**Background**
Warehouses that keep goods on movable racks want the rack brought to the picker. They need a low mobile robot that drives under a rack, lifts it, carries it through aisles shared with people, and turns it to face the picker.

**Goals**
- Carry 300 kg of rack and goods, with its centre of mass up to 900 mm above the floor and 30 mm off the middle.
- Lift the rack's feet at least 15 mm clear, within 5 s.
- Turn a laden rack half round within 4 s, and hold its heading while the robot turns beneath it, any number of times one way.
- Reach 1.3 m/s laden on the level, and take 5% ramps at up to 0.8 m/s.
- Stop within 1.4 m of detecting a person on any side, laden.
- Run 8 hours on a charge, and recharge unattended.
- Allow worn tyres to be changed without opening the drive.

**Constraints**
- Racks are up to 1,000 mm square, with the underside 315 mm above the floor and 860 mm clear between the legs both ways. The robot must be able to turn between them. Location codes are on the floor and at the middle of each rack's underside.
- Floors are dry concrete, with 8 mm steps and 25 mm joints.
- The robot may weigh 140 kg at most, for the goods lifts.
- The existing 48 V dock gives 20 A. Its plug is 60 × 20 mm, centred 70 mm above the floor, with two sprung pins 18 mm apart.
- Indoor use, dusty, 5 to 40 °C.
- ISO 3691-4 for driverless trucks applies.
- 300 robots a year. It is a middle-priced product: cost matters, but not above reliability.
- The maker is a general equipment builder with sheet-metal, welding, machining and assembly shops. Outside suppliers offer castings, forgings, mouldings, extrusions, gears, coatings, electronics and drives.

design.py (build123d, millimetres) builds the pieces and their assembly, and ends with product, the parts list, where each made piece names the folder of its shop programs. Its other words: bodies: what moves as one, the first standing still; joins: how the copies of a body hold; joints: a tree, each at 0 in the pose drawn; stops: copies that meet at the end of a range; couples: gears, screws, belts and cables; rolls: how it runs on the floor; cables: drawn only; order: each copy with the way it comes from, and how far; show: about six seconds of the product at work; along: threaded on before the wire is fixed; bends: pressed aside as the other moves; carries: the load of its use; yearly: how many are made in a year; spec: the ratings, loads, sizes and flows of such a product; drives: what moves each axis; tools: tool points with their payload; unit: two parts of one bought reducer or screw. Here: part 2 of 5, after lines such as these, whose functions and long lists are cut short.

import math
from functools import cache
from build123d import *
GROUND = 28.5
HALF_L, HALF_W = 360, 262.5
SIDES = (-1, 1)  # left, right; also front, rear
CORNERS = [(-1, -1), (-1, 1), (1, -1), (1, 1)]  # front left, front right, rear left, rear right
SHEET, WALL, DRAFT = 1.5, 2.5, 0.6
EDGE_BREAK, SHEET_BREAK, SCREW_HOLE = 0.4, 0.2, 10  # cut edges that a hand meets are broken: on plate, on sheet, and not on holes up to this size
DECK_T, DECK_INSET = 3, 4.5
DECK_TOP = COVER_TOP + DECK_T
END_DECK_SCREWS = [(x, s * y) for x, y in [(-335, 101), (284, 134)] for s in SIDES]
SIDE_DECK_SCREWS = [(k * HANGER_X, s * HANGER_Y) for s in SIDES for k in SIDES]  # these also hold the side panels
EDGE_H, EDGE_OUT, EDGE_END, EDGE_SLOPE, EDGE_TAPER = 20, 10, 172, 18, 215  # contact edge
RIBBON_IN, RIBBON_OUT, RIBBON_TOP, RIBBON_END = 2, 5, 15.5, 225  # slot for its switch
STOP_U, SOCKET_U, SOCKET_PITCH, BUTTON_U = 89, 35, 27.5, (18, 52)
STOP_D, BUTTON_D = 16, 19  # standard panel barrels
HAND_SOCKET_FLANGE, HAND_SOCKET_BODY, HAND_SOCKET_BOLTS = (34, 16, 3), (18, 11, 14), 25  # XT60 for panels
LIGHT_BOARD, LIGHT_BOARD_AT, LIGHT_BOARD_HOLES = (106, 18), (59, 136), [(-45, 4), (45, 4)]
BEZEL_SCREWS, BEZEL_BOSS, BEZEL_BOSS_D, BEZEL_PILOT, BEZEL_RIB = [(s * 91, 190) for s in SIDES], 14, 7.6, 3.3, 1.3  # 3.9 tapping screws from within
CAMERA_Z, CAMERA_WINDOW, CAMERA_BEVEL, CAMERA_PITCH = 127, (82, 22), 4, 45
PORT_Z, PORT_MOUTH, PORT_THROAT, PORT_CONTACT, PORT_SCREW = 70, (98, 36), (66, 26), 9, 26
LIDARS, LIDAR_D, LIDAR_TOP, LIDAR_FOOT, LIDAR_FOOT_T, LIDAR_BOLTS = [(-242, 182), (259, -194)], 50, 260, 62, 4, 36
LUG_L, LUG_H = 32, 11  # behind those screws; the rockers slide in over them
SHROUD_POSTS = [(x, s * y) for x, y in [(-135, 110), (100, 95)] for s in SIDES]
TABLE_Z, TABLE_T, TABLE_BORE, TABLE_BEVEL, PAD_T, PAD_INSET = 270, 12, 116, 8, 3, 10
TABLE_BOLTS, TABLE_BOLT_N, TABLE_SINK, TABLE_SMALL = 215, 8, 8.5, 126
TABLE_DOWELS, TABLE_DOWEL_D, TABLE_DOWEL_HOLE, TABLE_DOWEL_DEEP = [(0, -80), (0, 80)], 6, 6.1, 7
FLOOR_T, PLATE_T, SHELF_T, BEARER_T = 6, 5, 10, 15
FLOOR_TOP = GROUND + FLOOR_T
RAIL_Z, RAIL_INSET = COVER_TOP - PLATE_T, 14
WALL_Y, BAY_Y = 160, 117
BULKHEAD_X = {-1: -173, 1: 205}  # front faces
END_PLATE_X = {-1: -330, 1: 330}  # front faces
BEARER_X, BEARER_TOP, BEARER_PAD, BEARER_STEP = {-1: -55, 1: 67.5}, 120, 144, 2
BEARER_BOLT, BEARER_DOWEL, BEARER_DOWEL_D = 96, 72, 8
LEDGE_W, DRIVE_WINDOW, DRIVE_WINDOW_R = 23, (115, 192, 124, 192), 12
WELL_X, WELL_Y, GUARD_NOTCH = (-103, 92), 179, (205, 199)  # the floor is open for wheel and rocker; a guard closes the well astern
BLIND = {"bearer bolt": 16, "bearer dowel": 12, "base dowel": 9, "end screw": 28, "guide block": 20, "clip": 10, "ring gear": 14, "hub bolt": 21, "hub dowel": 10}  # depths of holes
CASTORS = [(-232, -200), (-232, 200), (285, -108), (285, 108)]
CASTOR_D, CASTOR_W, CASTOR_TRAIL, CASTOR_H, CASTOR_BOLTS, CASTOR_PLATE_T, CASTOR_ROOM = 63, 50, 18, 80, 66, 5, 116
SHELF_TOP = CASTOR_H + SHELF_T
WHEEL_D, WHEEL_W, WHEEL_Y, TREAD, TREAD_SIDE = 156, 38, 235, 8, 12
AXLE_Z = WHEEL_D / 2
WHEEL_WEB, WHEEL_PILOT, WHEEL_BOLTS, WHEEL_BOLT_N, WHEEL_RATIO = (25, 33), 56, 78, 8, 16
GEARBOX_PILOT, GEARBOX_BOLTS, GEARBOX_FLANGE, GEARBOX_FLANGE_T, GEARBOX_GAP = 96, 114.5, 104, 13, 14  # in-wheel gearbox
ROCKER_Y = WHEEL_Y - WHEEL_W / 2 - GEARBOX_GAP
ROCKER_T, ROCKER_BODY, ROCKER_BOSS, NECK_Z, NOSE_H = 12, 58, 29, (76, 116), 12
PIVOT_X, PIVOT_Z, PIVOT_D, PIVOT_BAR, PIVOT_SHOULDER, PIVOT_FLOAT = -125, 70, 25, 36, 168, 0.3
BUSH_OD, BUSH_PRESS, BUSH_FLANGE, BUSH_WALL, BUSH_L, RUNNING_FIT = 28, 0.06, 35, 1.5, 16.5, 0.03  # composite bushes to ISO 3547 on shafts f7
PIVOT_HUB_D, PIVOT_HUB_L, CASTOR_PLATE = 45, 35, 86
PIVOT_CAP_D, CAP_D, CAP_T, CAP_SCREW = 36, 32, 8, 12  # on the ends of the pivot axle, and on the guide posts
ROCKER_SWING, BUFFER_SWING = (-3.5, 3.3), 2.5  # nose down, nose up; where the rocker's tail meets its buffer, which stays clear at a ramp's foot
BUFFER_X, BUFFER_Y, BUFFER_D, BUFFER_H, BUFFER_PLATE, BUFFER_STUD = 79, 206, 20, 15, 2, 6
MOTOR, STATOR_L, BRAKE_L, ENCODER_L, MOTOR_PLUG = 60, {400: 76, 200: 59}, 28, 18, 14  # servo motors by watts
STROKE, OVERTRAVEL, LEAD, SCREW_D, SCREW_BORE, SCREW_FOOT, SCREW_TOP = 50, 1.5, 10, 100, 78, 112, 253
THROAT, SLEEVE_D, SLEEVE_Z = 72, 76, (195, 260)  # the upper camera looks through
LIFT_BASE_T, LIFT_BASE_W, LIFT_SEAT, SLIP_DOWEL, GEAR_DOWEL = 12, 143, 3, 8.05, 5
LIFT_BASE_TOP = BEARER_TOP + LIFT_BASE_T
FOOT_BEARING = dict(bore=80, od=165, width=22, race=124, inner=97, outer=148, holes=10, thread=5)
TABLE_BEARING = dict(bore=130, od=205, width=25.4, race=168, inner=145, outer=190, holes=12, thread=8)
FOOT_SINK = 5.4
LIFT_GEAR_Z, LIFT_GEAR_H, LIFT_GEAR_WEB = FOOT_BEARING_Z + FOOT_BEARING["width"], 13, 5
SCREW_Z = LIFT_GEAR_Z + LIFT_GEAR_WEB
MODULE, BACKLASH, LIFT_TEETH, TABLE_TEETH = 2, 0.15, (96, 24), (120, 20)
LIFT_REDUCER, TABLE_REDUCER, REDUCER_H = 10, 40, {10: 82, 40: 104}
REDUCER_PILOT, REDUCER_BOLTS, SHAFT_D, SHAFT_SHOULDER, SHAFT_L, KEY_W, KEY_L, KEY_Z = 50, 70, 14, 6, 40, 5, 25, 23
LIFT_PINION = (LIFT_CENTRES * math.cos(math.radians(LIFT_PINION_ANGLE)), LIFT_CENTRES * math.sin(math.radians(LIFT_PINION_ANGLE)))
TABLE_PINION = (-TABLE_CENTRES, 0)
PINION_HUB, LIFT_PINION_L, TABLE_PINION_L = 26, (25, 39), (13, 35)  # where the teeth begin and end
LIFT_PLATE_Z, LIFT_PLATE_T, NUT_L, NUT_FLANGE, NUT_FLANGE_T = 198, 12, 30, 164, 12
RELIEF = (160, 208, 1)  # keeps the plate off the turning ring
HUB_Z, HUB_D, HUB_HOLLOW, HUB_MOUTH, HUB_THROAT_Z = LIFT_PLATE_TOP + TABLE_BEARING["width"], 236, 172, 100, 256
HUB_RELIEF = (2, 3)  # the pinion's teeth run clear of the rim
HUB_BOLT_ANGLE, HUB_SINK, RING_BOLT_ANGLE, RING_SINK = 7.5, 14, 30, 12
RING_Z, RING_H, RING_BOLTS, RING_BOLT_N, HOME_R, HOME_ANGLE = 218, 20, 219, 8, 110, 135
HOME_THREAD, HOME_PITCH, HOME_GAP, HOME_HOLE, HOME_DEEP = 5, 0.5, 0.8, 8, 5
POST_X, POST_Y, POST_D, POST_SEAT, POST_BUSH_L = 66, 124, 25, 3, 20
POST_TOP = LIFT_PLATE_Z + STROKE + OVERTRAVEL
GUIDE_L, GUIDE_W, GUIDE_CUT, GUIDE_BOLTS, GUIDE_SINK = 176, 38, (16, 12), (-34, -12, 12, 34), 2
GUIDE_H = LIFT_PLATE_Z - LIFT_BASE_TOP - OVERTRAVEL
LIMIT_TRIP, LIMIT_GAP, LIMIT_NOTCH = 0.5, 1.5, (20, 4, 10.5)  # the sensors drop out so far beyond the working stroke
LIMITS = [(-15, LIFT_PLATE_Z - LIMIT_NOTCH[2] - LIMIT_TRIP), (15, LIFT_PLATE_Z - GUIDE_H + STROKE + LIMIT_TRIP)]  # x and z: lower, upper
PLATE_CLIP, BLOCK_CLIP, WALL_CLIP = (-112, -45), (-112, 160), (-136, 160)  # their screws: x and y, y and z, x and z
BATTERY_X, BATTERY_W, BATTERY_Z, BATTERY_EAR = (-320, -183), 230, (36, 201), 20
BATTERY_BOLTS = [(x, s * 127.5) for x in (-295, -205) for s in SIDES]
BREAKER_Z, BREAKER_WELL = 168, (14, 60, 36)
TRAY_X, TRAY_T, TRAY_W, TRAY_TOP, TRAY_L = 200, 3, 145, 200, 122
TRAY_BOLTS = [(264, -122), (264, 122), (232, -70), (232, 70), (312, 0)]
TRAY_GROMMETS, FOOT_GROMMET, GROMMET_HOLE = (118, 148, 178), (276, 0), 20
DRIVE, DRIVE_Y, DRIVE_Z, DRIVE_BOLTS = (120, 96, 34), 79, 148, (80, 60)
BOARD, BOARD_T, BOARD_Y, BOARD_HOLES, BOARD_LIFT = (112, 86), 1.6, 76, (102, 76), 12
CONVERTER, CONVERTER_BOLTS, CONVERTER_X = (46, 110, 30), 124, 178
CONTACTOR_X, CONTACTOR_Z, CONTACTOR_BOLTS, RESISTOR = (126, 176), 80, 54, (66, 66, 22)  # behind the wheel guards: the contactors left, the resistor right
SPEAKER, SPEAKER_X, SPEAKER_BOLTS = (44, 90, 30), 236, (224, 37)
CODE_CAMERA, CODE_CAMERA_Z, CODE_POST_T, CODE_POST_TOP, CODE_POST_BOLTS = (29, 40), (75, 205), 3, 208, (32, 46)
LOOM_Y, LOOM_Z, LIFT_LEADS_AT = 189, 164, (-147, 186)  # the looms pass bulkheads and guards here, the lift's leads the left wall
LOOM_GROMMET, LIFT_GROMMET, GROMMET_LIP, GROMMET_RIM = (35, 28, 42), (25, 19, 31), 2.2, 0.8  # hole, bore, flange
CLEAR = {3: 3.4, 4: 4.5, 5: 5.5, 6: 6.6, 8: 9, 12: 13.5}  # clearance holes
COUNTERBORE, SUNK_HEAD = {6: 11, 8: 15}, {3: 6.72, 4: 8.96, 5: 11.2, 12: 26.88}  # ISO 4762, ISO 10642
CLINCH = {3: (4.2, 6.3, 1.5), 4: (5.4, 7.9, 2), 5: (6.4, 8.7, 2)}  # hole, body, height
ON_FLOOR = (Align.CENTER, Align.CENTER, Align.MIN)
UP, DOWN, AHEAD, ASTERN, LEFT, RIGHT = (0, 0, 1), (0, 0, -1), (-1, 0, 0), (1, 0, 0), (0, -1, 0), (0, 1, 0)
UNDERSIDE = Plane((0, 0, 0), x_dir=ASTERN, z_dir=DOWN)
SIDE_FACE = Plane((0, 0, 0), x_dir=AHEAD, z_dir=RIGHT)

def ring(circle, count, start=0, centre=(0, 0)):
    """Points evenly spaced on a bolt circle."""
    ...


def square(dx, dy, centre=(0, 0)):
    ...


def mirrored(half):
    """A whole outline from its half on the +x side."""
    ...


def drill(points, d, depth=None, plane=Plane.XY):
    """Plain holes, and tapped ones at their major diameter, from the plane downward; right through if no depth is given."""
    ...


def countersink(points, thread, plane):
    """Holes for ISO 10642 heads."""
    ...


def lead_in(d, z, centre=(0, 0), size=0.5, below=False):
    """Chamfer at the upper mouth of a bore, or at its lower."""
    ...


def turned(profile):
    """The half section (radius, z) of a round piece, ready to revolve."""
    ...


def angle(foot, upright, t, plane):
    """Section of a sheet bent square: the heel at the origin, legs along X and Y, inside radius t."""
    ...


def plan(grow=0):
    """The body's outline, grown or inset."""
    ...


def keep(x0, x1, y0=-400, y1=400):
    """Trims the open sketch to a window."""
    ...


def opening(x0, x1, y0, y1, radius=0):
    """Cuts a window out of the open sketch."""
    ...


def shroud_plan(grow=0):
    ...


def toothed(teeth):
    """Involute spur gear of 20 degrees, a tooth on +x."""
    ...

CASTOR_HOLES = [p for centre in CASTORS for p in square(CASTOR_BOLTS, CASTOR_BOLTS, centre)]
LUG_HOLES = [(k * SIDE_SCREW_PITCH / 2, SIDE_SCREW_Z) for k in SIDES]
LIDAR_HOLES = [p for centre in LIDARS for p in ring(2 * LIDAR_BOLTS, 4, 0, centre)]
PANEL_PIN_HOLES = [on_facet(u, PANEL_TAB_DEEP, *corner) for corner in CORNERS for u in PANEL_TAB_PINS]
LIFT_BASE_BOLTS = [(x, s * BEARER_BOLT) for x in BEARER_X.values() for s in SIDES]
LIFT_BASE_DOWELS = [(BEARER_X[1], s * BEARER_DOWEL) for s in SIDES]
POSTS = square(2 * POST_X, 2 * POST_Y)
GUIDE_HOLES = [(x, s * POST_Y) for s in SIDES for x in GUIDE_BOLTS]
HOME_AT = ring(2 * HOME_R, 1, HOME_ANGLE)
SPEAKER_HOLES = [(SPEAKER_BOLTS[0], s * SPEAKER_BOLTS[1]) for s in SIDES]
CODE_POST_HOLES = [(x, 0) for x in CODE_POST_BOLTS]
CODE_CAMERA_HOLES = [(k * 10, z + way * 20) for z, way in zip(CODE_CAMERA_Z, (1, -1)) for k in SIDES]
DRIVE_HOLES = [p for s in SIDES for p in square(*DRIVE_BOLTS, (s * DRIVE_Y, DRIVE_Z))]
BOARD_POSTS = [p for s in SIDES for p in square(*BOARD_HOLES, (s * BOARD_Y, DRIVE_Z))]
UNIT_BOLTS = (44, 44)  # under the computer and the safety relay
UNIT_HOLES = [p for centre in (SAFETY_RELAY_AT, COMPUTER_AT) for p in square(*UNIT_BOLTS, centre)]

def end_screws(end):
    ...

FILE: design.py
def neck_at_stop(z, swing):
    """The height at which an edge of the rocker's neck meets the front bulkhead."""
    return round(PIVOT_Z + (z - PIVOT_Z) / math.cos(math.radians(swing)) + (PIVOT_X - BULKHEAD_X[-1]) * math.tan(math.radians(swing)), 2)


@cache
def make_bulkhead():
    out, inner = HALF_W - SHEET, WALL_Y + PLATE_T
    with BuildPart() as bulkhead:
        with BuildSketch(Plane.YZ):
            Polygon(*mirrored([(out - 2, FLOOR_TOP), (out - 2, GROUND + EDGE_H + 4), (out, GROUND + EDGE_H + 8), (out, RAIL_Z), (inner, RAIL_Z), (inner, SHELF_TOP)]), align=None)
            for s in SIDES:
                opening(s * (ROCKER_Y - 6), s * 300, *map(neck_at_stop, NECK_Z, ROCKER_SWING), 3)  # its edges stop the rocker
            opening(-26, 26, 52, 80, 8)  # charge and speaker cables
        extrude(amount=PLATE_T)
        drill([(s * LOOM_Y, LOOM_Z) for s in SIDES], LOOM_GROMMET[0], plane=Plane.YZ)
    return bulkhead.part


@cache
def make_wheel_guard():  # walls the contactors and the braking resistor off from the tyres' spray; the side hanger passes over its notch
    inner, out, (y, z) = WALL_Y + PLATE_T, HALF_W - 3 * SHEET, GUARD_NOTCH
    with BuildPart() as guard:
        with BuildSketch(Plane.YZ):
            Polygon((inner, FLOOR_TOP), (out, FLOOR_TOP), (out, z), (y, z), (y, RAIL_Z), (inner, RAIL_Z), align=None)
        extrude(amount=PLATE_T / 2, both=True)
        drill([(LOOM_Y, LOOM_Z)], LOOM_GROMMET[0], plane=Plane.YZ)
    return guard.part


@cache
def make_lift_bearer():
    with BuildPart() as bearer:
        with BuildSketch(Plane.YZ):
            with Locations((0, FLOOR_TOP)):
                Rectangle(2 * WALL_Y, BEARER_TOP - FLOOR_TOP, align=(Align.CENTER, Align.MIN))
            opening(-45, 45, 50, 106, 14)
            for s in SIDES:
                opening(s * 62, s * 150, 50, 98, 14)
                opening(s * BEARER_PAD, s * 200, BEARER_TOP - BEARER_STEP, 200)  # the cutter runs out short of the walls
        extrude(amount=BEARER_T / 2, both=True)
        drill([(0, s * BEARER_BOLT) for s in SIDES], 8, BLIND["bearer bolt"], Plane.XY.offset(BEARER_TOP))
        drill([(0, s * BEARER_DOWEL) for s in SIDES], BEARER_DOWEL_D, BLIND["bearer dowel"], Plane.XY.offset(BEARER_TOP))
    return bearer.part


@cache
def make_bay_wall():
    with BuildPart() as wall:
        with BuildSketch(Plane.XZ):
            with Locations((END_PLATE_X[-1] + PLATE_T, FLOOR_TOP)):
                Rectangle(BULKHEAD_X[-1] - END_PLATE_X[-1] - PLATE_T, CASTOR_H - FLOOR_TOP, align=(Align.MIN, Align.MIN))
        extrude(amount=PLATE_T / 2, both=True)
    return wall.part


@cache
def make_battery_ledge():
    with BuildPart() as ledge:
        with BuildSketch():
            with Locations((END_PLATE_X[-1] + PLATE_T, BAY_Y)):
                Rectangle(BULKHEAD_X[-1] - END_PLATE_X[-1] - PLATE_T, LEDGE_W, align=(Align.MIN, Align.MIN))
        extrude(amount=SHELF_T / 2, both=True)
        drill([(x, y) for x, y in BATTERY_BOLTS if y > 0], 6)
    return ledge.part


def make_rear_shelf():
    with BuildPart() as shelf:
        with BuildSketch():
            add(plan(-8))
            keep(BULKHEAD_X[1] + PLATE_T, END_PLATE_X[1], -WALL_Y - 12, WALL_Y + 12)
            opening(190, 298, -52, 52, 14)  # the speaker goes in from above
        extrude(amount=SHELF_T)
        drill([(x, y) for x, y in CASTOR_HOLES if x > 0], 8)
        drill(TRAY_BOLTS, 5)
    return shelf.part


def make_front_plate():
    with BuildPart() as plate:
        with BuildSketch(Plane.YZ):
            with Locations((0, FLOOR_TOP)):
                Rectangle(2 * (BAY_Y + PLATE_T), RAIL_Z - FLOOR_TOP, align=(Align.CENTER, Align.MIN))
            opening(-100, 100, 146, 190, 14)
            opening(-100, 100, 52, 98, 14)
        extrude(amount=PLATE_T)
        drill(end_screws(-1), 4, plane=Plane.YZ)
        drill([(s * CAMERA_PITCH / 2, CAMERA_Z) for s in SIDES], CLEAR[3], plane=Plane.YZ)
    return plate.part


def make_rear_plate():
    with BuildPart() as plate:
        with BuildSketch(Plane.YZ):
            Polygon(*mirrored([(62, FLOOR_TOP), (62, CASTOR_H), (114, CASTOR_H), (114, RAIL_Z), (98, RAIL_Z), (98, 140), (82, 121)]), align=None)
            opening(-20, 20, PORT_Z - 15, PORT_Z + 10, 4)  # the charge contacts pass
        extrude(amount=PLATE_T)
        drill(end_screws(1) + [(s * PORT_SCREW, PORT_Z) for s in SIDES], 4, plane=Plane.YZ)
    return plate.part


@cache
def make_bezel_lug():  # hangs under a top rail, beside the screen's recess, and takes a touch on the screen
    y, z = BEZEL_SCREWS[1]
    with BuildPart() as lug:
        with BuildSketch(Plane.YZ):
            Polygon((y - 8, z - 8), (y + 8, z - 8), (y + 24, RAIL_Z - 6), (y + 24, RAIL_Z), (y - 4, RAIL_Z), align=None)
        extrude(amount=PLATE_T / 2, both=True)
        drill([(y, z)], CLEAR[4], plane=Plane.YZ)
    return lug.part


JOURNAL_R, PIVOT_END = (PIVOT_D - RUNNING_FIT) / 2, PIVOT_SHOULDER + PIVOT_HUB_L + 2 * BUSH_WALL + PIVOT_FLOAT
PIVOT_HALF = [(PIVOT_BAR / 2, PIVOT_SHOULDER), (JOURNAL_R, PIVOT_SHOULDER), (JOURNAL_R, PIVOT_END - 1), (JOURNAL_R - 0.6, PIVOT_END), (0, PIVOT_END)]


def make_pivot_axle():  # welded through both side walls; one bar keeps the two wheels in line
    with BuildPart() as axle:
        revolve(turned([*[(r, -z) for r, z in reversed(PIVOT_HALF)], *PIVOT_HALF]), Axis.Z)
        for end in (Plane.XY, UNDERSIDE):
            drill([(0, 0)], CAP_SCREW, BLIND["end screw"], end.offset(PIVOT_END))
    return axle.part


@cache
def make_skirt_lug():
    with BuildPart() as lug:
        with Locations((0, -PLATE_T / 2, GROUND)):
            Box(LUG_L, PLATE_T, LUG_H, align=ON_FLOOR)
        drill(LUG_HOLES, 3, plane=SIDE_FACE)
    return lug.part


def top_rail(side):
    """Ties the walls together, and carries deck, covers and lidar."""
    inner = [(-400, 80), (-323, 80), (-323, 118), (-305, 138), (-215, 138), (-192, WALL_Y), (222, WALL_Y), (233, 149), (274, 149), (274, 124), (325, 124), (325, 98), (400, 98), (400, 300), (-400, 300)]

    def mine(points):
        return [(x, y) for x, y in points if y * side > 0]

    with BuildPart() as rail:
        with BuildSketch():
            add(plan(-RAIL_INSET))
            Polygon(*[(x, side * y) for x, y in inner][::side], align=None, mode=Mode.INTERSECT)
            for x0, x1 in ((-185, -112), (-78, 78), (112, 205)):
                opening(x0, x1, side * (WALL_Y + 18), side * 228, 12)
            with Locations(*[(x, side * abs(y)) for x, y in LIDARS]):
                Circle(LIDAR_D / 2 + 1, mode=Mode.SUBTRACT)
        extrude(amount=PLATE_T)
        drill(mine(END_DECK_SCREWS + LIDAR_HOLES), 4)
        drill(mine(SIDE_DECK_SCREWS), CLEAR[4])
        drill(mine(PANEL_PIN_HOLES), 5)
    return rail.part


def make_left_top_rail():
    return top_rail(-1)


def make_right_top_rail():
    return top_rail(1)


# ================================================================ wheel modules
GEARBOX_HOLES = ring(GEARBOX_BOLTS, 4, 45)


PIVOT_AT = (PIVOT_X, PIVOT_Z - AXLE_Z)
PILOT_STOCK = 4  # bored out once the rocker is welded
TAIL_X, TAIL_Z = BUFFER_X + BUFFER_D / 2, round(FLOOR_TOP + BUFFER_H + (BUFFER_X - PIVOT_X) * math.tan(math.radians(BUFFER_SWING)), 1)


def rocker_blank():  # X astern and Y up from the wheel's axle
    low, high, seat = NECK_Z[0] - AXLE_Z, NECK_Z[1] - AXLE_Z, SHELF_TOP - AXLE_Z
    heel, toe, boss = CASTORS[0][0] + CASTOR_PLATE / 2, CASTORS[0][0] - CASTOR_PLATE / 2 + 5, PIVOT_AT[1] - ROCKER_BOSS
    front, tail = PIVOT_X - ROCKER_BOSS, TAIL_Z - AXLE_Z
    with BuildPart() as rocker:
        with BuildSketch() as flat:
            Polygon((ROCKER_BODY, -ROCKER_BODY), (ROCKER_BODY, tail), (TAIL_X, tail), (TAIL_X, tail + NOSE_H), (ROCKER_BODY, tail + 3 * NOSE_H), (ROCKER_BODY, ROCKER_BODY),
                    (-ROCKER_BODY, ROCKER_BODY), (-137, high), (heel, high), (toe, seat + NOSE_H), (toe, seat), (heel, seat), (heel, low),
                    (front, low), (front, boss), (-66, boss), (-45, -ROCKER_BODY), align=None)
            fillet([v for v in flat.vertices() if heel + 1 < v.X < TAIL_X - 1], 10)
            fillet(flat.vertices().group_by(Axis.X)[-1], 2)
        extrude(amount=ROCKER_T / 2, both=True)
        drill([(0, 0)], GEARBOX_PILOT - PILOT_STOCK)
        drill([PIVOT_AT], PIVOT_HUB_D + 0.2)
    return rocker.part


@cache
def make_rocker():
    with BuildPart() as rocker:
        add(rocker_blank())
        chamfer([edge for edge in rocker.edges().filter_by(Plane.XY) if not edge.is_closed], EDGE_BREAK)
        drill([(0, 0)], GEARBOX_PILOT)
        chamfer(rocker.edges().filter_by(GeomType.CIRCLE).filter_by(lambda e: abs(e.radius - GEARBOX_PILOT / 2) < 0.01), 0.5)
        drill(GEARBOX_HOLES, 6)
    return rocker.part


PIVOT_HUB_Y = PIVOT_SHOULDER + BUSH_WALL
PIVOT_HUB_TOP, CAP_ROOM = ROCKER_Y + ROCKER_T - PIVOT_HUB_Y, PIVOT_CAP_D + 2
PIVOT_HUB_BORE = [(CAP_ROOM / 2, PIVOT_HUB_TOP), (CAP_ROOM / 2, PIVOT_HUB_L), (BUSH_OD / 2 + BUSH_WALL, PIVOT_HUB_L), (BUSH_OD / 2, PIVOT_HUB_L - BUSH_WALL),
                  (BUSH_OD / 2, BUSH_WALL), (BUSH_OD / 2 + BUSH_WALL, 0)]  # the chamfers clear the bend under each bush's flange


@cache
def make_pivot_hub():  # welded into the rocker; its turned length sets the end float, whatever the plate's thickness
    with BuildPart() as hub:
        revolve(turned([(PIVOT_HUB_D / 2, 0), (PIVOT_HUB_D / 2, PIVOT_HUB_TOP), *PIVOT_HUB_BORE]), Axis.Z)
    return hub.part


@cache
def make_castor_plate():  # welded under the rocker's nose
    with BuildPart() as plate:
        with BuildSketch():
            RectangleRounded(CASTOR_PLATE, CASTOR_PLATE, 10)
        extrude(amount=SHELF_T)
        drill(square(CASTOR_BOLTS, CASTOR_BOLTS), 8)
    return plate.part


def screwed_cap(d):
    with BuildPart() as cap:
        Cylinder(d / 2, CAP_T, align=ON_FLOOR)
        chamfer(cap.edges().sort_by(Axis.Z)[-1], 0.5)
        countersink([(0, 0)], CAP_SCREW, Plane.XY.offset(CAP_T))
    return cap.part


@cache
def make_pivot_cap():  # like the axle's shoulder, it covers the whole of a bush's flange
    return screwed_cap(PIVOT_CAP_D)


@cache
def make_end_cap():  # the ring gear rises past it
    return screwed_cap(CAP_D)


RIM_R, RIM_STEP = WHEEL_D / 2 - TREAD, WHEEL_D / 2 - TREAD_SIDE
RIM_PROFILE = [(RIM_STEP, 0), (RIM_STEP, 2), (RIM_R, 7), (RIM_R, WHEEL_W - 7), (RIM_STEP, WHEEL_W - 2), (RIM_STEP, WHEEL_W)]
HUB_INNER = [(55, 0), (54, 1), (54, WHEEL_WEB[0]), (WHEEL_PILOT / 2 + 0.6, WHEEL_WEB[0]), (WHEEL_PILOT / 2, WHEEL_WEB[0] + 0.6)]
HUB_OUTER = [(WHEEL_PILOT / 2, WHEEL_WEB[1]), (52, WHEEL_WEB[1]), (55, WHEEL_W)]


@cache
def make_wheel_hub():
    with BuildPart() as hub:
        revolve(turned([*RIM_PROFILE, *reversed(HUB_INNER + HUB_OUTER)]), Axis.Z)
        drill(ring(WHEEL_BOLTS, WHEEL_BOLT_N), CLEAR[5])
    return hub.part


@cache
def make_tyre():
    with BuildPart() as tyre:
        with BuildSketch(Plane.XZ) as section:
            Polygon((WHEEL_D / 2, 0), (WHEEL_D / 2, WHEEL_W), *reversed(RIM_PROFILE), align=None)
            fillet(section.vertices().group_by(Axis.X)[-1], 5)
        revolve(axis=Axis.Z)
    return tyre.part


# ================================================================ lift and rotation unit
FOOT_CLEAR, FOOT_SEAT = FOOT_BEARING["race"] + 9, FOOT_BEARING["od"] + 0.1
FOOT_OUTER_HOLES = ring(FOOT_BEARING["outer"], FOOT_BEARING["holes"])
FOOT_INNER_HOLES = ring(FOOT_BEARING["inner"], FOOT_BEARING["holes"])
FOOT_DOWELS, FOOT_SCREWS = FOOT_INNER_HOLES[:1], FOOT_INNER_HOLES[1:]  # a dowel clocks bearing, gear and screw
NUT_HOLES = ring(TABLE_BEARING["inner"], TABLE_BEARING["holes"])
HUB_HOLES = ring(TABLE_BEARING["outer"], TABLE_BEARING["holes"], HUB_BOLT_ANGLE)
RING_HOLES = ring(RING_BOLTS, RING_BOLT_N, RING_BOLT_ANGLE)


def reducer_holes(centre=(0, 0)):
    return ring(REDUCER_BOLTS, 4, 45, centre)


def make_lift_base():
    (x, y), half, top = LIFT_PINION, GUIDE_L / 2, Plane.XY.offset(LIFT_BASE_T)
    with BuildPart() as base:
        with BuildSketch() as flat:
            Polygon((-half, -LIFT_BASE_W), (half, -LIFT_BASE_W), (half, y - 46), (x + 36, y - 32), (x + 36, y + 32), (96, 30), (half, 70), (half, LIFT_BASE_W),
                    (-half, LIFT_BASE_W), (-half, 70), (-96, 30), (-96, -30), (-half, -70), align=None)
            fillet(flat.vertices(), 8)
        extrude(amount=LIFT_BASE_T)
        drill([(0, 0)], FOOT_CLEAR)
        drill([(0, 0)], FOOT_SEAT, LIFT_SEAT, top)
        lead_in(FOOT_SEAT, LIFT_BASE_T)
        drill(FOOT_OUTER_HOLES, 5)
        drill([LIFT_PINION], REDUCER_PILOT)
        lead_in(REDUCER_PILOT, 0, LIFT_PINION, below=True)
        drill(reducer_holes(LIFT_PINION), CLEAR[5])
        drill(LIFT_BASE_BOLTS, CLEAR[8])
        drill(LIFT_BASE_DOWELS, SLIP_DOWEL, BLIND["base dowel"], UNDERSIDE)
        drill(POSTS, POST_D, POST_SEAT, top)
        countersink(POSTS, CAP_SCREW, UNDERSIDE)
    return base.part


def tip(teeth):
    return MODULE * (teeth / 2 + 1)


FOOT_SPIGOT = FOOT_BEARING["bore"] / 2 - 0.02
LIFT_GEAR_UNDER = [(FOOT_SPIGOT - 0.6, -3), (FOOT_SPIGOT, -2.4), (FOOT_SPIGOT, 0), (57, 0), (58, 1)]
LIFT_GEAR_SEAT = [(SCREW_FOOT / 2 + 0.6, LIFT_GEAR_H), (SCREW_FOOT / 2 + 0.015, LIFT_GEAR_H - 0.6), (SCREW_FOOT / 2 + 0.015, LIFT_GEAR_WEB), (THROAT / 2, LIFT_GEAR_WEB), (THROAT / 2, -3)]


def make_lift_gear():
    with BuildPart() as gear:
        revolve(turned([*LIFT_GEAR_UNDER, (80, 1), (80, LIFT_GEAR_H), *LIFT_GEAR_SEAT]), Axis.Z)
        with BuildSketch(Plane.XY.offset(1)):
            add(toothed(LIFT_TEETH[0]))
            Circle(75, mode=Mode.SUBTRACT)
        extrude(amount=LIFT_GEAR_H - 1)
        drill(FOOT_SCREWS, CLEAR[5])
        drill(FOOT_DOWELS, GEAR_DOWEL)
    return gear.part


KEYWAY = SHAFT_D / 2 + 2.3  # DIN 6885, 5 x 5


def pinion(teeth, span):
    with BuildPart() as gear:
        Cylinder(PINION_HUB / 2, span[0], align=ON_FLOOR)
        with BuildSketch(Plane.XY.offset(span[0])):
            add(toothed(teeth))
        extrude(amount=span[1] - span[0])
        drill([(0, 0)], SHAFT_D)
        Cone(SHAFT_D / 2 + 0.5, SHAFT_D / 2, 0.5, align=ON_FLOOR, mode=Mode.SUBTRACT)
        Box(KEYWAY, KEY_W, span[1], align=(Align.MIN, Align.CENTER, Align.MIN), mode=Mode.SUBTRACT)
    return gear.part


def make_lift_pinion():
    return pinion(LIFT_TEETH[1], LIFT_PINION_L)


def make_table_pinion():
    return pinion(TABLE_TEETH[1], TABLE_PINION_L)


RING_BORE = TABLE_BEARING["od"] + 0.04


def make_ring_gear():
    with BuildPart() as gear:
        extrude(toothed(TABLE_TEETH[0]), RING_H)
        drill([(0, 0)], RING_BORE)
        lead_in(RING_BORE, RING_H)
        drill(RING_HOLES, 6, BLIND["ring gear"], Plane.XY.offset(RING_H))
        drill(HOME_AT, HOME_HOLE, HOME_DEEP, Plane.XY.offset(HOME_DEEP))  # the home sensor drops out over this hole
    return gear.part


HUB_H, HUB_SHOULDER, HUB_SPIGOT = TABLE_Z - HUB_Z, RING_Z + RING_H - HUB_Z, TABLE_BEARING["od"] / 2 - 0.02
HUB_OUTSIDE = [(HUB_SPIGOT - 0.6, 0), (HUB_SPIGOT, 0.6), (HUB_SPIGOT, HUB_SHOULDER), (HUB_D / 2 - HUB_RELIEF[0], HUB_SHOULDER),
               (HUB_D / 2 - HUB_RELIEF[0], HUB_SHOULDER + HUB_RELIEF[1]), (HUB_D / 2, HUB_SHOULDER + sum(HUB_RELIEF)), (HUB_D / 2, HUB_H)]
SLEEVE_SEAT, SLEEVE_STOP, HUB_ROOF = SLEEVE_D / 2 + 0.1, SLEEVE_Z[1] - HUB_Z, HUB_THROAT_Z - HUB_Z
HUB_INSIDE = [(HUB_MOUTH / 2, HUB_H), (THROAT / 2, SLEEVE_STOP + 1), (THROAT / 2, SLEEVE_STOP), (SLEEVE_SEAT, SLEEVE_STOP), (SLEEVE_SEAT, HUB_ROOF + 0.5),
              (SLEEVE_SEAT + 0.5, HUB_ROOF), (HUB_HOLLOW / 2, HUB_ROOF), (HUB_HOLLOW / 2, 0)]


def make_table_hub():
    top = Plane.XY.offset(HUB_H)
    with BuildPart() as hub:
        revolve(turned(HUB_OUTSIDE + HUB_INSIDE), Axis.Z)
        with Locations(*[(x, y, HUB_H) for x, y in HUB_HOLES]):
            CounterBoreHole(CLEAR[8] / 2, COUNTERBORE[8] / 2, HUB_SINK)
        with Locations(*[(x, y, HUB_H) for x, y in RING_HOLES]):
            CounterBoreHole(CLEAR[6] / 2, COUNTERBORE[6] / 2, RING_SINK)
        drill(ring(TABLE_BOLTS, TABLE_BOLT_N), 8, BLIND["hub bolt"], top)
        drill(TABLE_DOWELS, TABLE_DOWEL_D, BLIND["hub dowel"], top)
    return hub.part


def make_guard_sleeve():  # runs inside the screw, and keeps fingers from between the screw's end and the hub
    with BuildPart() as sleeve:
        Cylinder(SLEEVE_D / 2, SLEEVE_Z[1] - SLEEVE_Z[0], align=ON_FLOOR)
        drill([(0, 0)], THROAT)
    return sleeve.part


LIFT_PLATE_BORE = TABLE_BEARING["bore"] + 0.03

def make_lift_plate():
    top = Plane.XY.offset(LIFT_PLATE_T)
    with BuildPart() as plate:
        with BuildSketch():
            add(shroud_plan(-SHEET - 2))
            for end, s in CORNERS:  # the guide posts pass, and the key for the base's screws
                opening(end * (POST_X - 20), end * (POST_X + 18), s * (BEARER_BOLT - 9), s * 200, 6)
        extrude(amount=LIFT_PLATE_T)
        drill([(0, 0)], LIFT_PLATE_BORE)
        with BuildSketch(top):
            Circle(RELIEF[1] / 2)
            Circle(RELIEF[0] / 2, mode=Mode.SUBTRACT)
        extrude(amount=-RELIEF[2], mode=Mode.SUBTRACT)
        drill(NUT_HOLES, CLEAR[8])
        drill([TABLE_PINION], REDUCER_PILOT)
        drill(reducer_holes(TABLE_PINION), CLEAR[5])
        lead_in(REDUCER_PILOT, 0, TABLE_PINION, below=True)
        with Locations(*[(x, y, LIFT_PLATE_T) for x, y in GUIDE_HOLES]):
            CounterBoreHole(CLEAR[8] / 2, COUNTERBORE[8] / 2, GUIDE_SINK)
        drill([PLATE_CLIP], 5)
        drill(SHROUD_POSTS, 4)
        drill(HOME_AT, HOME_THREAD)
    return plate.part


POST_R, POST_H = (POST_D - RUNNING_FIT) / 2, POST_TOP - LIFT_BASE_TOP + POST_SEAT
POST_PROFILE = [(0, 0), (POST_R - 0.5, 0), (POST_R, 0.5), (POST_R, POST_H - 1), (POST_R - 0.6, POST_H), (0, POST_H)]


@cache
def make_guide_post():  # four of them hold the lift against tilting and turning; their caps are its upper stop
    with BuildPart() as post:
        revolve(turned(POST_PROFILE), Axis.Z)
        for end in (Plane.XY.offset(POST_H), UNDERSIDE):
            drill([(0, 0)], CAP_SCREW, BLIND["end screw"], end)
    return post.part


GUIDE_BORES, GUIDE_CLIP = [(k * POST_X, 0) for k in SIDES], (-BLOCK_CLIP[0] - POST_Y, BLOCK_CLIP[1] - LIFT_PLATE_Z)
GUIDE_OUTLINE = mirrored([(GUIDE_L / 2, -GUIDE_W / 2), (GUIDE_L / 2, GUIDE_W / 2 - GUIDE_CUT[1]), (GUIDE_L / 2 - GUIDE_CUT[0], GUIDE_W / 2)])


@cache
def make_guide_block():  # it lands on the lift base as the lower stop; its notch and its lower edge trip the limit sensors
    with BuildPart() as block:
        with BuildSketch():
            Polygon(*GUIDE_OUTLINE, align=None)
        extrude(amount=-GUIDE_H)
        with BuildSketch():
            with Locations((LIMITS[0][0], GUIDE_W / 2 + LIMIT_NOTCH[1])):
                RectangleRounded(LIMIT_NOTCH[0], 4 * LIMIT_NOTCH[1], LIMIT_NOTCH[1])
        extrude(amount=-LIMIT_NOTCH[2], mode=Mode.SUBTRACT)
        drill(GUIDE_BORES, BUSH_OD)
        for bore in GUIDE_BORES:
            lead_in(BUSH_OD, 0, bore)
            lead_in(BUSH_OD, -GUIDE_H, bore, below=True)
        drill([(x, 0) for x in GUIDE_BOLTS], 8, BLIND["guide block"])
        drill([GUIDE_CLIP], 5, BLIND["clip"], Plane.YZ.offset(GUIDE_L / 2))
    return block.part


def make_camera_post():  # stands in the hollow screw
    heel = Plane((CODE_CAMERA[0] / 2, 0, FLOOR_TOP), x_dir=ASTERN, z_dir=LEFT)
    with BuildPart() as post:
        extrude(angle(40, CODE_POST_TOP - FLOOR_TOP, CODE_POST_T, heel), 16, both=True)
        drill(CODE_POST_HOLES, CLEAR[5])
        drill(CODE_CAMERA_HOLES, CLEAR[3], plane=Plane.YZ)
    return post.part


# ================================================================ electrics
def make_electronics_tray():
    heel = Plane((TRAY_X, 0, SHELF_TOP), x_dir=ASTERN, z_dir=LEFT)
    with BuildPart() as tray:
        extrude(angle(TRAY_L, TRAY_TOP - SHELF_TOP, TRAY_T, heel), TRAY_W, both=True)
        with BuildSketch() as cut:  # the foot narrows to pass the top rails
            half = [(235, TRAY_W + 1), (235, 132), (272, 132), (272, 118), (330, 118), (330, TRAY_W + 1)]
            for s in SIDES:
                Polygon(*[(x, s * y) for x, y in half][::s], align=None)
        extrude(amount=TRAY_TOP, mode=Mode.SUBTRACT)
        drill(TRAY_BOLTS, CLEAR[5], 2 * TRAY_T, Plane.XY.offset(SHELF_TOP + TRAY_T))
        countersink([(x, -y) for x, y in UNIT_HOLES], 3, UNDERSIDE.offset(-SHELF_TOP))
        face = Plane.YZ.offset(TRAY_X + TRAY_T)
        drill(DRIVE_HOLES, CLEAR[4], TRAY_T, face)
        drill(BOARD_POSTS, CLINCH[3][0], TRAY_T, face)
        drill([(0, z) for z in TRAY_GROMMETS], GROMMET_HOLE, TRAY_T, face)
        drill([FOOT_GROMMET], GROMMET_HOLE)
    return tray.part


def board(size, holes):
    with BuildPart() as laminate:
        with BuildSketch():
            RectangleRounded(*size, 2)
        extrude(amount=BOARD_T)
        drill(holes, 3.2)
    return laminate.part


def make_power_board():
    return board(BOARD, square(*BOARD_HOLES))


def make_controller_board():
    return board(BOARD, square(*BOARD_HOLES))


@cache
def make_light_board():
    return board(LIGHT_BOARD, LIGHT_BOARD_HOLES)


# ================================================================ bought units
def block(size, at=(0, 0, 0), radius=0, mode=Mode.ADD):
    """A box that stands on the point, its upright edges rounded."""
    with BuildSketch(Plane.XY.offset(at[2]), mode=Mode.PRIVATE) as outline:
        with Locations(at[:2]):
            RectangleRounded(*size[:2], radius) if radius else Rectangle(*size[:2])
    extrude(outline.sketch, size[2], mode=mode)


def rod(d, z0, z1, at=(0, 0), mode=Mode.ADD):
    with Locations((*at, min(z0, z1))):
        Cylinder(d / 2, abs(z1 - z0), align=ON_FLOOR, mode=mode)


def motor_section(cut=9):
    with BuildSketch() as section:
        Rectangle(MOTOR, MOTOR)
        chamfer(section.vertices(), cut)
    return section.sketch


@cache
def make_motor_stator(watts):  # Z from the flange to the rear
    with BuildPart() as stator:
        extrude(motor_section(4), 8)
        extrude(motor_section(13), STATOR_L[watts])
        for corner in reducer_holes():
            rod(7, 8, 12, corner)
        rod(30.6, 12, STATOR_L[watts] - 10, mode=Mode.SUBTRACT)  # air gap
        drill([(0, 0)], SHAFT_D + 0.1)
    return stator.part


@cache
def make_motor_rotor(watts, reach):  # with the gearbox's sun wheel
    with BuildPart() as rotor:
        rod(SHAFT_D, -reach, STATOR_L[watts] + BRAKE_L + 6)
        rod(30, 12.1, STATOR_L[watts] - 10.1)
    return rotor.part


@cache
def make_motor_brake():  # with the plug for motor and brake
    with BuildPart() as brake:
        extrude(motor_section(), BRAKE_L)
        block((MOTOR_PLUG, 24, 18), ((MOTOR + MOTOR_PLUG) / 2, 0, 5), 2)
        drill([(0, 0)], SHAFT_D + 0.4)
    return brake.part


@cache
def make_motor_encoder():
    with BuildPart() as encoder:
        extrude(motor_section(), ENCODER_L)
        fillet(encoder.faces().sort_by(Axis.Z)[-1].edges(), 2)
        block((MOTOR_PLUG, 20, 12), ((MOTOR + MOTOR_PLUG) / 2, 0, 2), 2)
        rod(SHAFT_D + 1, 0, 8, mode=Mode.SUBTRACT)
    return encoder.part


ADAPTER_T, DRUM_TOP = 4, GEARBOX_GAP + WHEEL_WEB[0]
SUN_REACH = GEARBOX_FLANGE_T + ADAPTER_T + 30.5
SPINDLE = [(32, GEARBOX_GAP - 0.5), (32, 19), (34, 19), (34, 25), (32, 25), (32, 31)]


@cache
def make_wheel_gearbox():  # Z outward from the flange's seat
    with BuildPart() as case:
        block((GEARBOX_FLANGE, GEARBOX_FLANGE, GEARBOX_FLANGE_T), (0, 0, -GEARBOX_FLANGE_T), 12)
        block((MOTOR + 4, MOTOR, ADAPTER_T), (0, 0, -GEARBOX_FLANGE_T - ADAPTER_T), 8)
        revolve(turned([(0, 0), (GEARBOX_PILOT / 2 - 0.015, 0), (GEARBOX_PILOT / 2 - 0.015, GEARBOX_GAP - 0.5), *SPINDLE, (0, 31)]), Axis.Z)
        drill(GEARBOX_HOLES, 6.5)
        drill([(0, 0)], SHAFT_D + 0.4)
    return case.part


@cache
def make_wheel_output():
    bore = [(32.05, GEARBOX_GAP), (32.05, 18.95), (34.05, 18.95), (34.05, 25.05), (32.05, 25.05), (32.05, 31.5), (0, 31.5)]
    pilot = WHEEL_PILOT / 2 - 0.015
    with BuildPart() as drum:
        revolve(turned([*bore, (0, DRUM_TOP + 9), (pilot - 1, DRUM_TOP + 9), (pilot, DRUM_TOP + 8), (pilot, DRUM_TOP), (47, DRUM_TOP), (47, GEARBOX_GAP)]), Axis.Z)
        drill(ring(WHEEL_BOLTS, WHEEL_BOLT_N), 5, 14, Plane.XY.offset(DRUM_TOP))
    return drum.part


REDUCER_REACH = MOTOR / 2 + 14  # from the output's axis to the motor's flange
BEVEL_REACH = REDUCER_REACH - 9


def journal(ratio, play=0):
    low = -REDUCER_H[ratio] + 12
    return [(0, low - play), (8.5 + play, low - play), (8.5 + play, -20 - play), (16 + play, -20 - play), (16 + play, -8 + play), (8.5 + play, -8 + play), (8.5 + play, SHAFT_SHOULDER)]


def make_angle_gearbox(ratio):  # the output points up from the flange, the motor along +Y
    high = REDUCER_H[ratio]
    with BuildPart() as case:
        block((MOTOR, MOTOR, 14), (0, 0, -14), 4)
        rod(MOTOR - 2, -high + MOTOR, -14)
        block((MOTOR, MOTOR, MOTOR), (0, 0, -high), 4)
        block((MOTOR, REDUCER_REACH - 20, MOTOR), (0, REDUCER_REACH / 2 + 10, -high), 2)
        rod(REDUCER_PILOT - 0.03, 0, 3)
        chamfer(case.edges().sort_by(Axis.Z)[-1], 0.5)
        revolve(turned([*journal(ratio, 0.05), (0, SHAFT_SHOULDER)]), Axis.Z, mode=Mode.SUBTRACT)
        drill([(0, 0)], SHAFT_D + 0.4, REDUCER_REACH, Plane((0, REDUCER_REACH, -high + MOTOR / 2), z_dir=RIGHT))
        drill(reducer_holes(), 5, 12)
    return case.part


KEY_SEAT = Plane((SHAFT_D / 2 - 3, 0, KEY_Z), x_dir=UP, z_dir=ASTERN)


def make_angle_output(ratio):
    r = SHAFT_D / 2 - 0.005
    with BuildPart() as shaft:
        revolve(turned([*journal(ratio), (r, SHAFT_SHOULDER), (r, SHAFT_L - 0.5), (r - 0.5, SHAFT_L), (0, SHAFT_L)]), Axis.Z)
        with BuildSketch(KEY_SEAT):
            SlotOverall(KEY_L + 0.2, KEY_W)
        extrude(amount=KEY_W, mode=Mode.SUBTRACT)
        drill([(0, 0)], 5, 17, Plane.XY.offset(SHAFT_L))
    return shaft.part


@cache
def make_pinion_key():
    with BuildPart() as key:
        with BuildSketch():
            SlotOverall(KEY_L, KEY_W)
        extrude(amount=KEY_W)
        chamfer(key.faces().sort_by(Axis.Z)[0].edges() + key.faces().sort_by(Axis.Z)[-1].edges(), 0.3)
    return key.part


def race(size, play):
    """The crossed rollers are drawn as one ridge on the inner ring."""
    r, middle = size["race"] / 2, size["width"] / 2
    return [(r + play, 0), (r + play, middle - 5), (r + play + 5, middle), (r + play, middle + 5), (r + play, size["width"])]


def make_inner_ring(size):
    with BuildPart() as inner:
        revolve(turned([(size["bore"] / 2, 0), *race(size, -0.03), (size["bore"] / 2, size["width"])]), Axis.Z)
        chamfer(inner.edges().filter_by(GeomType.CIRCLE).group_by(SortBy.RADIUS)[0], 1)
        if size is FOOT_BEARING:  # counterbored from below
            drill(FOOT_INNER_HOLES, CLEAR[5])
            drill(FOOT_INNER_HOLES, 9.5, FOOT_SINK, Plane.XY.offset(FOOT_SINK))
        else:
            drill(NUT_HOLES, 8)
    return inner.part


def make_outer_ring(size):
    with BuildPart() as outer:
        revolve(turned([(size["od"] / 2, 0), (size["od"] / 2, size["width"]), *reversed(race(size, 0.03))]), Axis.Z)
        chamfer(outer.edges().filter_by(GeomType.CIRCLE).group_by(SortBy.RADIUS)[-1], 1)
        if size is FOOT_BEARING:
            drill(FOOT_OUTER_HOLES, CLEAR[5])
            drill(FOOT_OUTER_HOLES, 9.5, FOOT_SINK, Plane.XY.offset(size["width"]))
        else:
            drill(HUB_HOLES, 8)
    return outer.part


def make_ball_screw():  # its right-hand track and the balls are drawn plain
    with BuildPart() as screw:
        rod(SCREW_FOOT, 0, 10)
        chamfer(screw.edges().sort_by(Axis.Z)[0], 0.6)
        rod(SCREW_D, 0, SCREW_TOP - SCREW_Z)
        drill([(0, 0)], SCREW_BORE)
        drill(FOOT_SCREWS, 5, 9.4, Plane.XY.offset(9.4))
        drill(FOOT_DOWELS, GEAR_DOWEL + 0.1, 9.4, Plane.XY.offset(9.4))
    return screw.part


def make_ball_nut():  # three turns of balls below the flange's face; its collar centres the lift plate and the table bearing
    with BuildPart() as nut:
        rod(TABLE_BEARING["bore"] - 0.03, -NUT_L, LIFT_PLATE_T + 4)
        chamfer(nut.edges().sort_by(Axis.Z)[-1], 1)
        rod(NUT_FLANGE, -NUT_FLANGE_T, 0)
        drill([(0, 0)], SCREW_D + 0.1)
        rod(SCREW_D + 14, 0, 20, mode=Mode.SUBTRACT)
        drill(NUT_HOLES, CLEAR[8])
    return nut.part


@cache
def make_proximity_sensor(thread):  # its face at z = 0
    with BuildPart() as sensor:
        rod(thread, -30, 0)
        rod(0.75 * thread, -36, -30)
    return sensor.part


CASTOR_RACE = [(12, -CASTOR_PLATE_T), (12, -9), (17, -9), (17, -13)]


@cache
def make_castor_top():
    with BuildPart() as top:
        block((CASTOR_BOLTS + 17, CASTOR_BOLTS + 17, CASTOR_PLATE_T), (0, 0, -CASTOR_PLATE_T), 8.5)
        revolve(turned([(0, -CASTOR_PLATE_T), *CASTOR_RACE, (0, -13)]), Axis.Z)
        drill(square(CASTOR_BOLTS, CASTOR_BOLTS), CLEAR[8])
    return top.part


@cache
def make_castor_fork():
    axle = CASTOR_D / 2 - CASTOR_H
    with BuildPart() as fork:
        rod(60, -15, -CASTOR_PLATE_T - 0.05)
        with BuildSketch(Plane.XZ):
            Polygon((-27, -15), (-CASTOR_TRAIL - 12, axle), (-CASTOR_TRAIL + 10, axle - 6), (22, -15), align=None)
            with Locations((-CASTOR_TRAIL, axle)):
                Circle(12)
        extrude(amount=6.9, both=True)
        revolve(turned([(0, 0), (12.05, 0), (12.05, -8.95), (17.05, -8.95), (17.05, -13.05), (0, -13.05)]), Axis.Z, mode=Mode.SUBTRACT)
        drill([(-CASTOR_TRAIL, axle)], 12.1, plane=Plane.XZ)
    return fork.part


@cache
def make_castor_wheels():
    with BuildPart() as wheels:
        for s in SIDES:
            rod(CASTOR_D, s * 7, s * CASTOR_W / 2)
        fillet(wheels.edges().filter_by(GeomType.CIRCLE), 3)
        for s in SIDES:
            rod(44, s * (CASTOR_W / 2 - 3), s * CASTOR_W / 2, mode=Mode.SUBTRACT)
        rod(12, 1 - CASTOR_W / 2, CASTOR_W / 2 - 1)
    return wheels.part


@cache
def make_lidar():  # it looks along +X; z = 0 is the top of the deck; scanner and foot are drawn as one
    high = LIDAR_TOP - DECK_TOP
    with BuildPart() as lidar:
        Cone(LIDAR_D / 2, LIDAR_D / 2 - 2, high, align=ON_FLOOR)
        with BuildSketch():  # the blind post behind the window
            with Locations((-LIDAR_D / 4, 0)):
                RectangleRounded(LIDAR_D / 2 + 1, 32, 4)
        extrude(amount=high, taper=2.5)
        chamfer(lidar.faces().sort_by(Axis.Z)[-1].edges(), 1)
        block((LIDAR_FOOT, LIDAR_FOOT, DECK_T + LIDAR_FOOT_T), (0, 0, -DECK_T), 5)
        rod(LIDAR_D, -34, 0)
        rod(14, -46, -34)
        drill(ring(2 * LIDAR_BOLTS, 4, 45), CLEAR[4])
    return lidar.part


CAMERA_DEEP = HALF_L + END_PLATE_X[-1] - CAMERA_BEVEL - 1


def make_depth_camera():
    with BuildPart() as camera:
        with BuildSketch():
            SlotOverall(90, 25)
        extrude(amount=CAMERA_DEEP)
        drill([(-25, 0), (8, 0), (27, 0)], 9, 1, Plane.XY.offset(CAMERA_DEEP))  # lenses
        drill([(s * CAMERA_PITCH / 2, 0) for s in SIDES], 3, 6, Plane.XY.offset(6))
    return camera.part


@cache
def make_code_camera():  # it looks along +Z
    side, long = CODE_CAMERA
    with BuildPart() as camera:
        block((side, side, long), (0, 0, -long), 2)
        rod(26, 0, 16)
        rod(18, 14, 16, mode=Mode.SUBTRACT)
        drill([(k * 10, -20) for k in SIDES], 3, 6, Plane.YZ.offset(side / 2))
    return camera.part


def make_screen():
    with BuildPart() as screen:
        block((121, 76, 5), (0, 0, -5), 1)
        block((100, 56, 8), (0, 4, -13), 2)
    return screen.part


@cache
def make_stop_body():
    with BuildPart() as body:
        rod(20, 0, 6)
        rod(STOP_D, -12, 0)
        block((11, 11, 16), (0, 0, -28), 1)
        for tab in square(6, 7):
            block((2.8, 0.5, 6), (*tab, -34))
    return body.part


@cache
def make_stop_head():
    with BuildPart() as head:
        rod(30, 10, 21)
        fillet(head.edges().sort_by(Axis.Z)[-1], 4)
        with PolarLocations(15.3, 18), Locations((0, 0, 10)):  # grip for the twist release
            Cylinder(1, 6, align=ON_FLOOR, mode=Mode.SUBTRACT)
        rod(14, 6, 10)
    return head.part


@cache
def make_push_button():
    with BuildPart() as body:
        rod(22, 0, 2)
        chamfer(body.edges().sort_by(Axis.Z)[-1], 0.8)
        rod(BUTTON_D, -16, 0)
        rod(BUTTON_D - 2, -30, -16)
        rod(17, 0.5, 2, mode=Mode.SUBTRACT)
        for tab in square(8, 6):
            block((2.8, 0.5, 7), (*tab, -37))
    return body.part


@cache
def make_button_cap():
    with BuildPart() as cap:
        rod(16.9, 0.5, 2.6)
        fillet(cap.edges().sort_by(Axis.Z)[-1], 0.5)
    return cap.part


def make_service_socket():
    with BuildPart() as jack:
        block((SOCKET_PITCH + 8, 12, 7), (0, 0, -7), 3)
        block((20, 19, 28), (0, 0, -28), 2)
        block((12, 8.5, 14), (0, 0, -14), mode=Mode.SUBTRACT)
        block((6, 4, 14), (0, -4.5, -14), mode=Mode.SUBTRACT)
        drill([(k * SOCKET_PITCH / 2, 0) for k in SIDES], 3, 6)
    return jack.part


@cache
def make_ribbon_switch():
    with BuildPart() as ribbon:
        with BuildSketch():
            add(plan(RIBBON_OUT - 0.3))
            add(plan(RIBBON_IN), mode=Mode.SUBTRACT)
            keep(RIBBON_END + 1, 400)
        extrude(amount=-12)
    return ribbon.part


BATTERY_PLUG = (-250, -BATTERY_W / 2 - 9, 150)


def make_battery():
    (x0, x1), (z0, z1) = BATTERY_X, BATTERY_Z
    with BuildPart() as pack:
        block((x1 - x0, BATTERY_W, z1 - z0), ((x0 + x1) / 2, 0, z0), 6)
        block((x1 - x0 - 26, BATTERY_W + 2 * BATTERY_EAR, 4), ((x0 + x1) / 2 + 2, 0, SHELF_TOP), 4)
        block((44, 18, 36), (*BATTERY_PLUG[:2], BATTERY_PLUG[2] - 18), 2)
        for s in SIDES:  # grips
            block((70, 22, 16), ((x0 + x1) / 2, s * 75, z1 - 16), 8, Mode.SUBTRACT)
        deep, wide, high = BREAKER_WELL  # the isolator lies sunk behind the front panel
        block((2 * deep, wide, high), (x0, 0, BREAKER_Z - high / 2), mode=Mode.SUBTRACT)
        block((deep - 2, 32, 8), (x0 + deep / 2 + 1, 0, BREAKER_Z), 2)
        drill(BATTERY_BOLTS, CLEAR[6])
    return pack.part


DRIVE_ROWS = (-36, -12, 12, 36)  # supply, motors, encoders, bus and enable


@cache
def make_servo_drive():
    with BuildPart() as drive:
        block(DRIVE, radius=2)
        for y in DRIVE_ROWS:
            block((50, 16, 14), (0, y, DRIVE[2]), 1)
        for s in SIDES:
            for k in range(4):  # cooling grooves
                block((4, DRIVE[1], 6), (s * (30 + 8 * k), 0, DRIVE[2] - 6), mode=Mode.SUBTRACT)
        drill(square(*DRIVE_BOLTS), 4, 8, Plane.XY.offset(8))
    return drive.part


def make_tray_unit(size):  # the computer and the safety relay
    with BuildPart() as unit:
        block(size, radius=3)
        for y in range(-30, 31, 10):
            block((size[0], 4, 4), (0, y, size[2] - 4), mode=Mode.SUBTRACT)
        drill(square(*UNIT_BOLTS), 3, 7, Plane.XY.offset(7))
    return unit.part


def make_converter():
    with BuildPart() as converter:
        block(CONVERTER, radius=3)
        block((CONVERTER[0] - 16, CONVERTER_BOLTS + 12, 3), radius=3)
        for x in (-14, -7, 0, 7, 14):
            block((3, CONVERTER[1] - 30, 6), (x, 0, CONVERTER[2] - 6), mode=Mode.SUBTRACT)
        drill([(0, k * CONVERTER_BOLTS / 2) for k in SIDES], CLEAR[5])
    return converter.part


CONTACTOR_H, CONTACTOR_STUDS = 42, [(0, k * 10) for k in SIDES]


@cache
def make_contactor():
    with BuildPart() as contactor:
        block((22, CONTACTOR_BOLTS + 12, 3), radius=6)
        rod(40, 0, CONTACTOR_H)
        for point in CONTACTOR_STUDS:
            rod(9, CONTACTOR_H, CONTACTOR_H + 9, point)
        drill([(0, k * CONTACTOR_BOLTS / 2) for k in SIDES], CLEAR[5])
    return contactor.part


@cache
def make_terminal_boot():  # stretched over a contactor's stud and the end of its lead
    with BuildPart() as boot:
        revolve(turned([(4.25, 0), (6.5, 0), (6.5, 10), (5, 16), (3.6, 16), (3.6, 10), (4.25, 9.2)]), Axis.Z)
    return boot.part


RESISTOR_HOLES = square(CONTACTOR_X[1] - CONTACTOR_X[0], CONTACTOR_BOLTS)


def make_braking_resistor():  # the wall is its heat sink
    long, wide, high = RESISTOR
    with BuildPart() as resistor:
        block((long, wide, 3), radius=4)
        block((long, wide - 24, high), radius=2)
        for y in (-14, -7, 7, 14):  # fins
            block((long, 3, 6), (0, y, high - 6), mode=Mode.SUBTRACT)
        drill(RESISTOR_HOLES, CLEAR[5])
    return resistor.part


def make_speaker():
    with BuildPart() as speaker:
        block(SPEAKER, (SPEAKER_X, 0, 0), 5)
        block((30, 52, 4), (SPEAKER_X + 2, 0, 0), 12, Mode.SUBTRACT)
        drill(SPEAKER_HOLES, 6, 12, Plane.XY.offset(12))
    return speaker.part


def make_hand_socket():
    with BuildPart() as plug:
        block(HAND_SOCKET_FLANGE, radius=4)
        block(HAND_SOCKET_BODY, (0, 0, -HAND_SOCKET_BODY[2]), 1)
        block((15.5, 8.2, 8), (0, 0, -5), 2, Mode.SUBTRACT)
        block((13.2, 6, 8), (0, 0, -5), 1.5)
        drill([(k * 3.6, 0) for k in SIDES], 3.5, 7, Plane.XY.offset(HAND_SOCKET_FLANGE[2]))
        drill([(k * HAND_SOCKET_BOLTS / 2, 0) for k in SIDES], 3.2)
    return plug.part


@cache
def make_antenna():
    with BuildPart() as antenna:
        block((46, 12, 1), radius=1)
    return antenna.part


# ================================================================ standard parts
CAP_HEAD = {3: (5.5, 2.5), 4: (7, 3), 5: (8.5, 4), 6: (10, 5), 8: (13, 6)}  # ISO 4762: head, key
BUTTON_HEAD = {3: (5.7, 1.65, 2), 4: (7.6, 2.2, 2.5), 5: (9.5, 2.75, 3)}  # ISO 7380: head, height, key
SUNK_KEY = {3: 2, 4: 2.5, 5: 3, 12: 8}  # ISO 10642


def hexagon(flats, z, high, mode=Mode.ADD):
    with BuildSketch(Plane.XY.offset(z), mode=Mode.PRIVATE) as outline:
        RegularPolygon(flats / 2, 6, major_radius=False)
    extrude(outline.sketch, high, mode=mode)


def socket(key, top, deep):
    hexagon(key, top, -deep, Mode.SUBTRACT)


def shank(d, length):
    return [(0, -length), (0.4 * d, -length), (d / 2, 0.1 * d - length)]


@cache
def make_cap_screw(d, length):
    head, key = CAP_HEAD[d]
    with BuildPart() as screw:
        revolve(turned([*shank(d, length), (d / 2, 0), (head / 2, 0), (head / 2, 0.9 * d), (head / 2 - 0.1 * d, d), (0, d)]), Axis.Z)
        socket(key, d, 0.55 * d)
    return screw.part


@cache
def make_button_screw(d, length):
    head, high, key = BUTTON_HEAD[d]
    with BuildPart() as screw:
        with BuildSketch(Plane.XZ):
            with BuildLine():
                Polyline((0.2 * head, high), (0, high), *shank(d, length), (d / 2, 0), (head / 2, 0), (head / 2, 0.15 * high))
                RadiusArc((head / 2, 0.15 * high), (0.2 * head, high), -0.55 * head)
            make_face()
        revolve(axis=Axis.Z)
        socket(key, high, 0.6 * high)
    return screw.part


@cache
def make_sunk_screw(d, length):
    with BuildPart() as screw:
        revolve(turned([*shank(d, length), (d / 2, -0.62 * d), (1.12 * d, 0), (0, 0)]), Axis.Z)
        socket(SUNK_KEY[d], 0, 0.44 * d)
    return screw.part


@cache
def make_set_screw(d, length):
    with BuildPart() as screw:
        revolve(turned([*shank(d, length), (d / 2, 0), (0, 0)]), Axis.Z)
        socket(d / 2, 0, 2.3)
    return screw.part


def make_screw(standard, d, length):
    return {"ISO4762": make_cap_screw, "ISO7380": make_button_screw, "ISO10642": make_sunk_screw, "ISO4026": make_set_screw}[standard](d, length)


@cache
def make_tapping_screw(d, length):
    head, high = 1.9 * d, 0.83 * d
    with BuildPart() as screw:
        revolve(turned([(0, -length), (0.1 * d, -length), (d / 2, 0.8 * d - length), (d / 2, 0), (head / 2, 0), (head / 2, 0.58 * high), (head / 3, high), (0, high)]), Axis.Z)
        for size in ((d, d / 4), (d / 4, d)):
            block((*size, high), (0, 0, high / 2), mode=Mode.SUBTRACT)
    return screw.part


@cache
def make_nut(d, flats, high, collar=0, flange=0):
    with BuildPart() as nut:
        hexagon(flats, 0, high)
        if collar:
            rod(0.9 * flats, high, high + collar)
        if flange:
            rod(flange, 0, 0.8)
        drill([(0, 0)], d)
    return nut.part


@cache
def make_washer(bore, od, t):
    with BuildPart() as washer:
        rod(od, 0, t)
        drill([(0, 0)], bore)
    return washer.part


@cache
def make_clinch_nut(d):
    hole, body, high = CLINCH[d]
    with BuildPart() as nut:
        rod(body, 0, high)
        rod(hole, -0.9, 0)
        drill([(0, 0)], d)
    return nut.part


@cache
def make_standoff(length):  # M4, male and female, 7 across flats
    with BuildPart() as post:
        hexagon(7, 0, length)
        rod(4, -8, 0)
        rod(4, length - 9, length, mode=Mode.SUBTRACT)
    return post.part


@cache
def make_clinch_standoff():
    with BuildPart() as post:
        rod(CLINCH[3][0], 0, BOARD_LIFT)
        drill([(0, 0)], 3)
    return post.part


@cache
def make_weld_stud():
    with BuildPart() as stud:
        rod(5.5, 0, 1)
        rod(4, 0, 10)
    return stud.part


@cache
def make_dowel(d, length):
    with BuildPart() as pin:
        rod(d, 0, length)
        chamfer(pin.edges().filter_by(GeomType.CIRCLE), 0.1 * d)
    return pin.part


@cache
def make_pivot_bush():
    bore, outside, end = PIVOT_D / 2 + 0.01, (BUSH_OD + BUSH_PRESS) / 2, BUSH_WALL - BUSH_L
    with BuildPart() as bush:
        with BuildSketch(Plane.XZ) as section:
            Polygon((bore, end), (outside, end), (outside, 0), (BUSH_FLANGE / 2, 0), (BUSH_FLANGE / 2, BUSH_WALL), (bore, BUSH_WALL), align=None)
            fillet(section.vertices().sort_by_distance((outside, 0, 0))[0], BUSH_WALL)  # the strip's bend
            fillet(section.vertices().sort_by_distance((bore, BUSH_WALL, 0))[0], 2 * BUSH_WALL)
        revolve(axis=Axis.Z)
    return bush.part


@cache
def make_buffer_plate():
    with BuildPart() as plate:
        rod(BUFFER_D - 0.6, 0, BUFFER_PLATE)
        rod(BUFFER_STUD, -FLOOR_T, 0)
    return plate.part


@cache
def make_buffer_rubber():
    with BuildPart() as rubber:
        rod(BUFFER_D, BUFFER_PLATE, BUFFER_H)
        fillet(rubber.edges().sort_by(Axis.Z)[-1], 1.5)
    return rubber.part
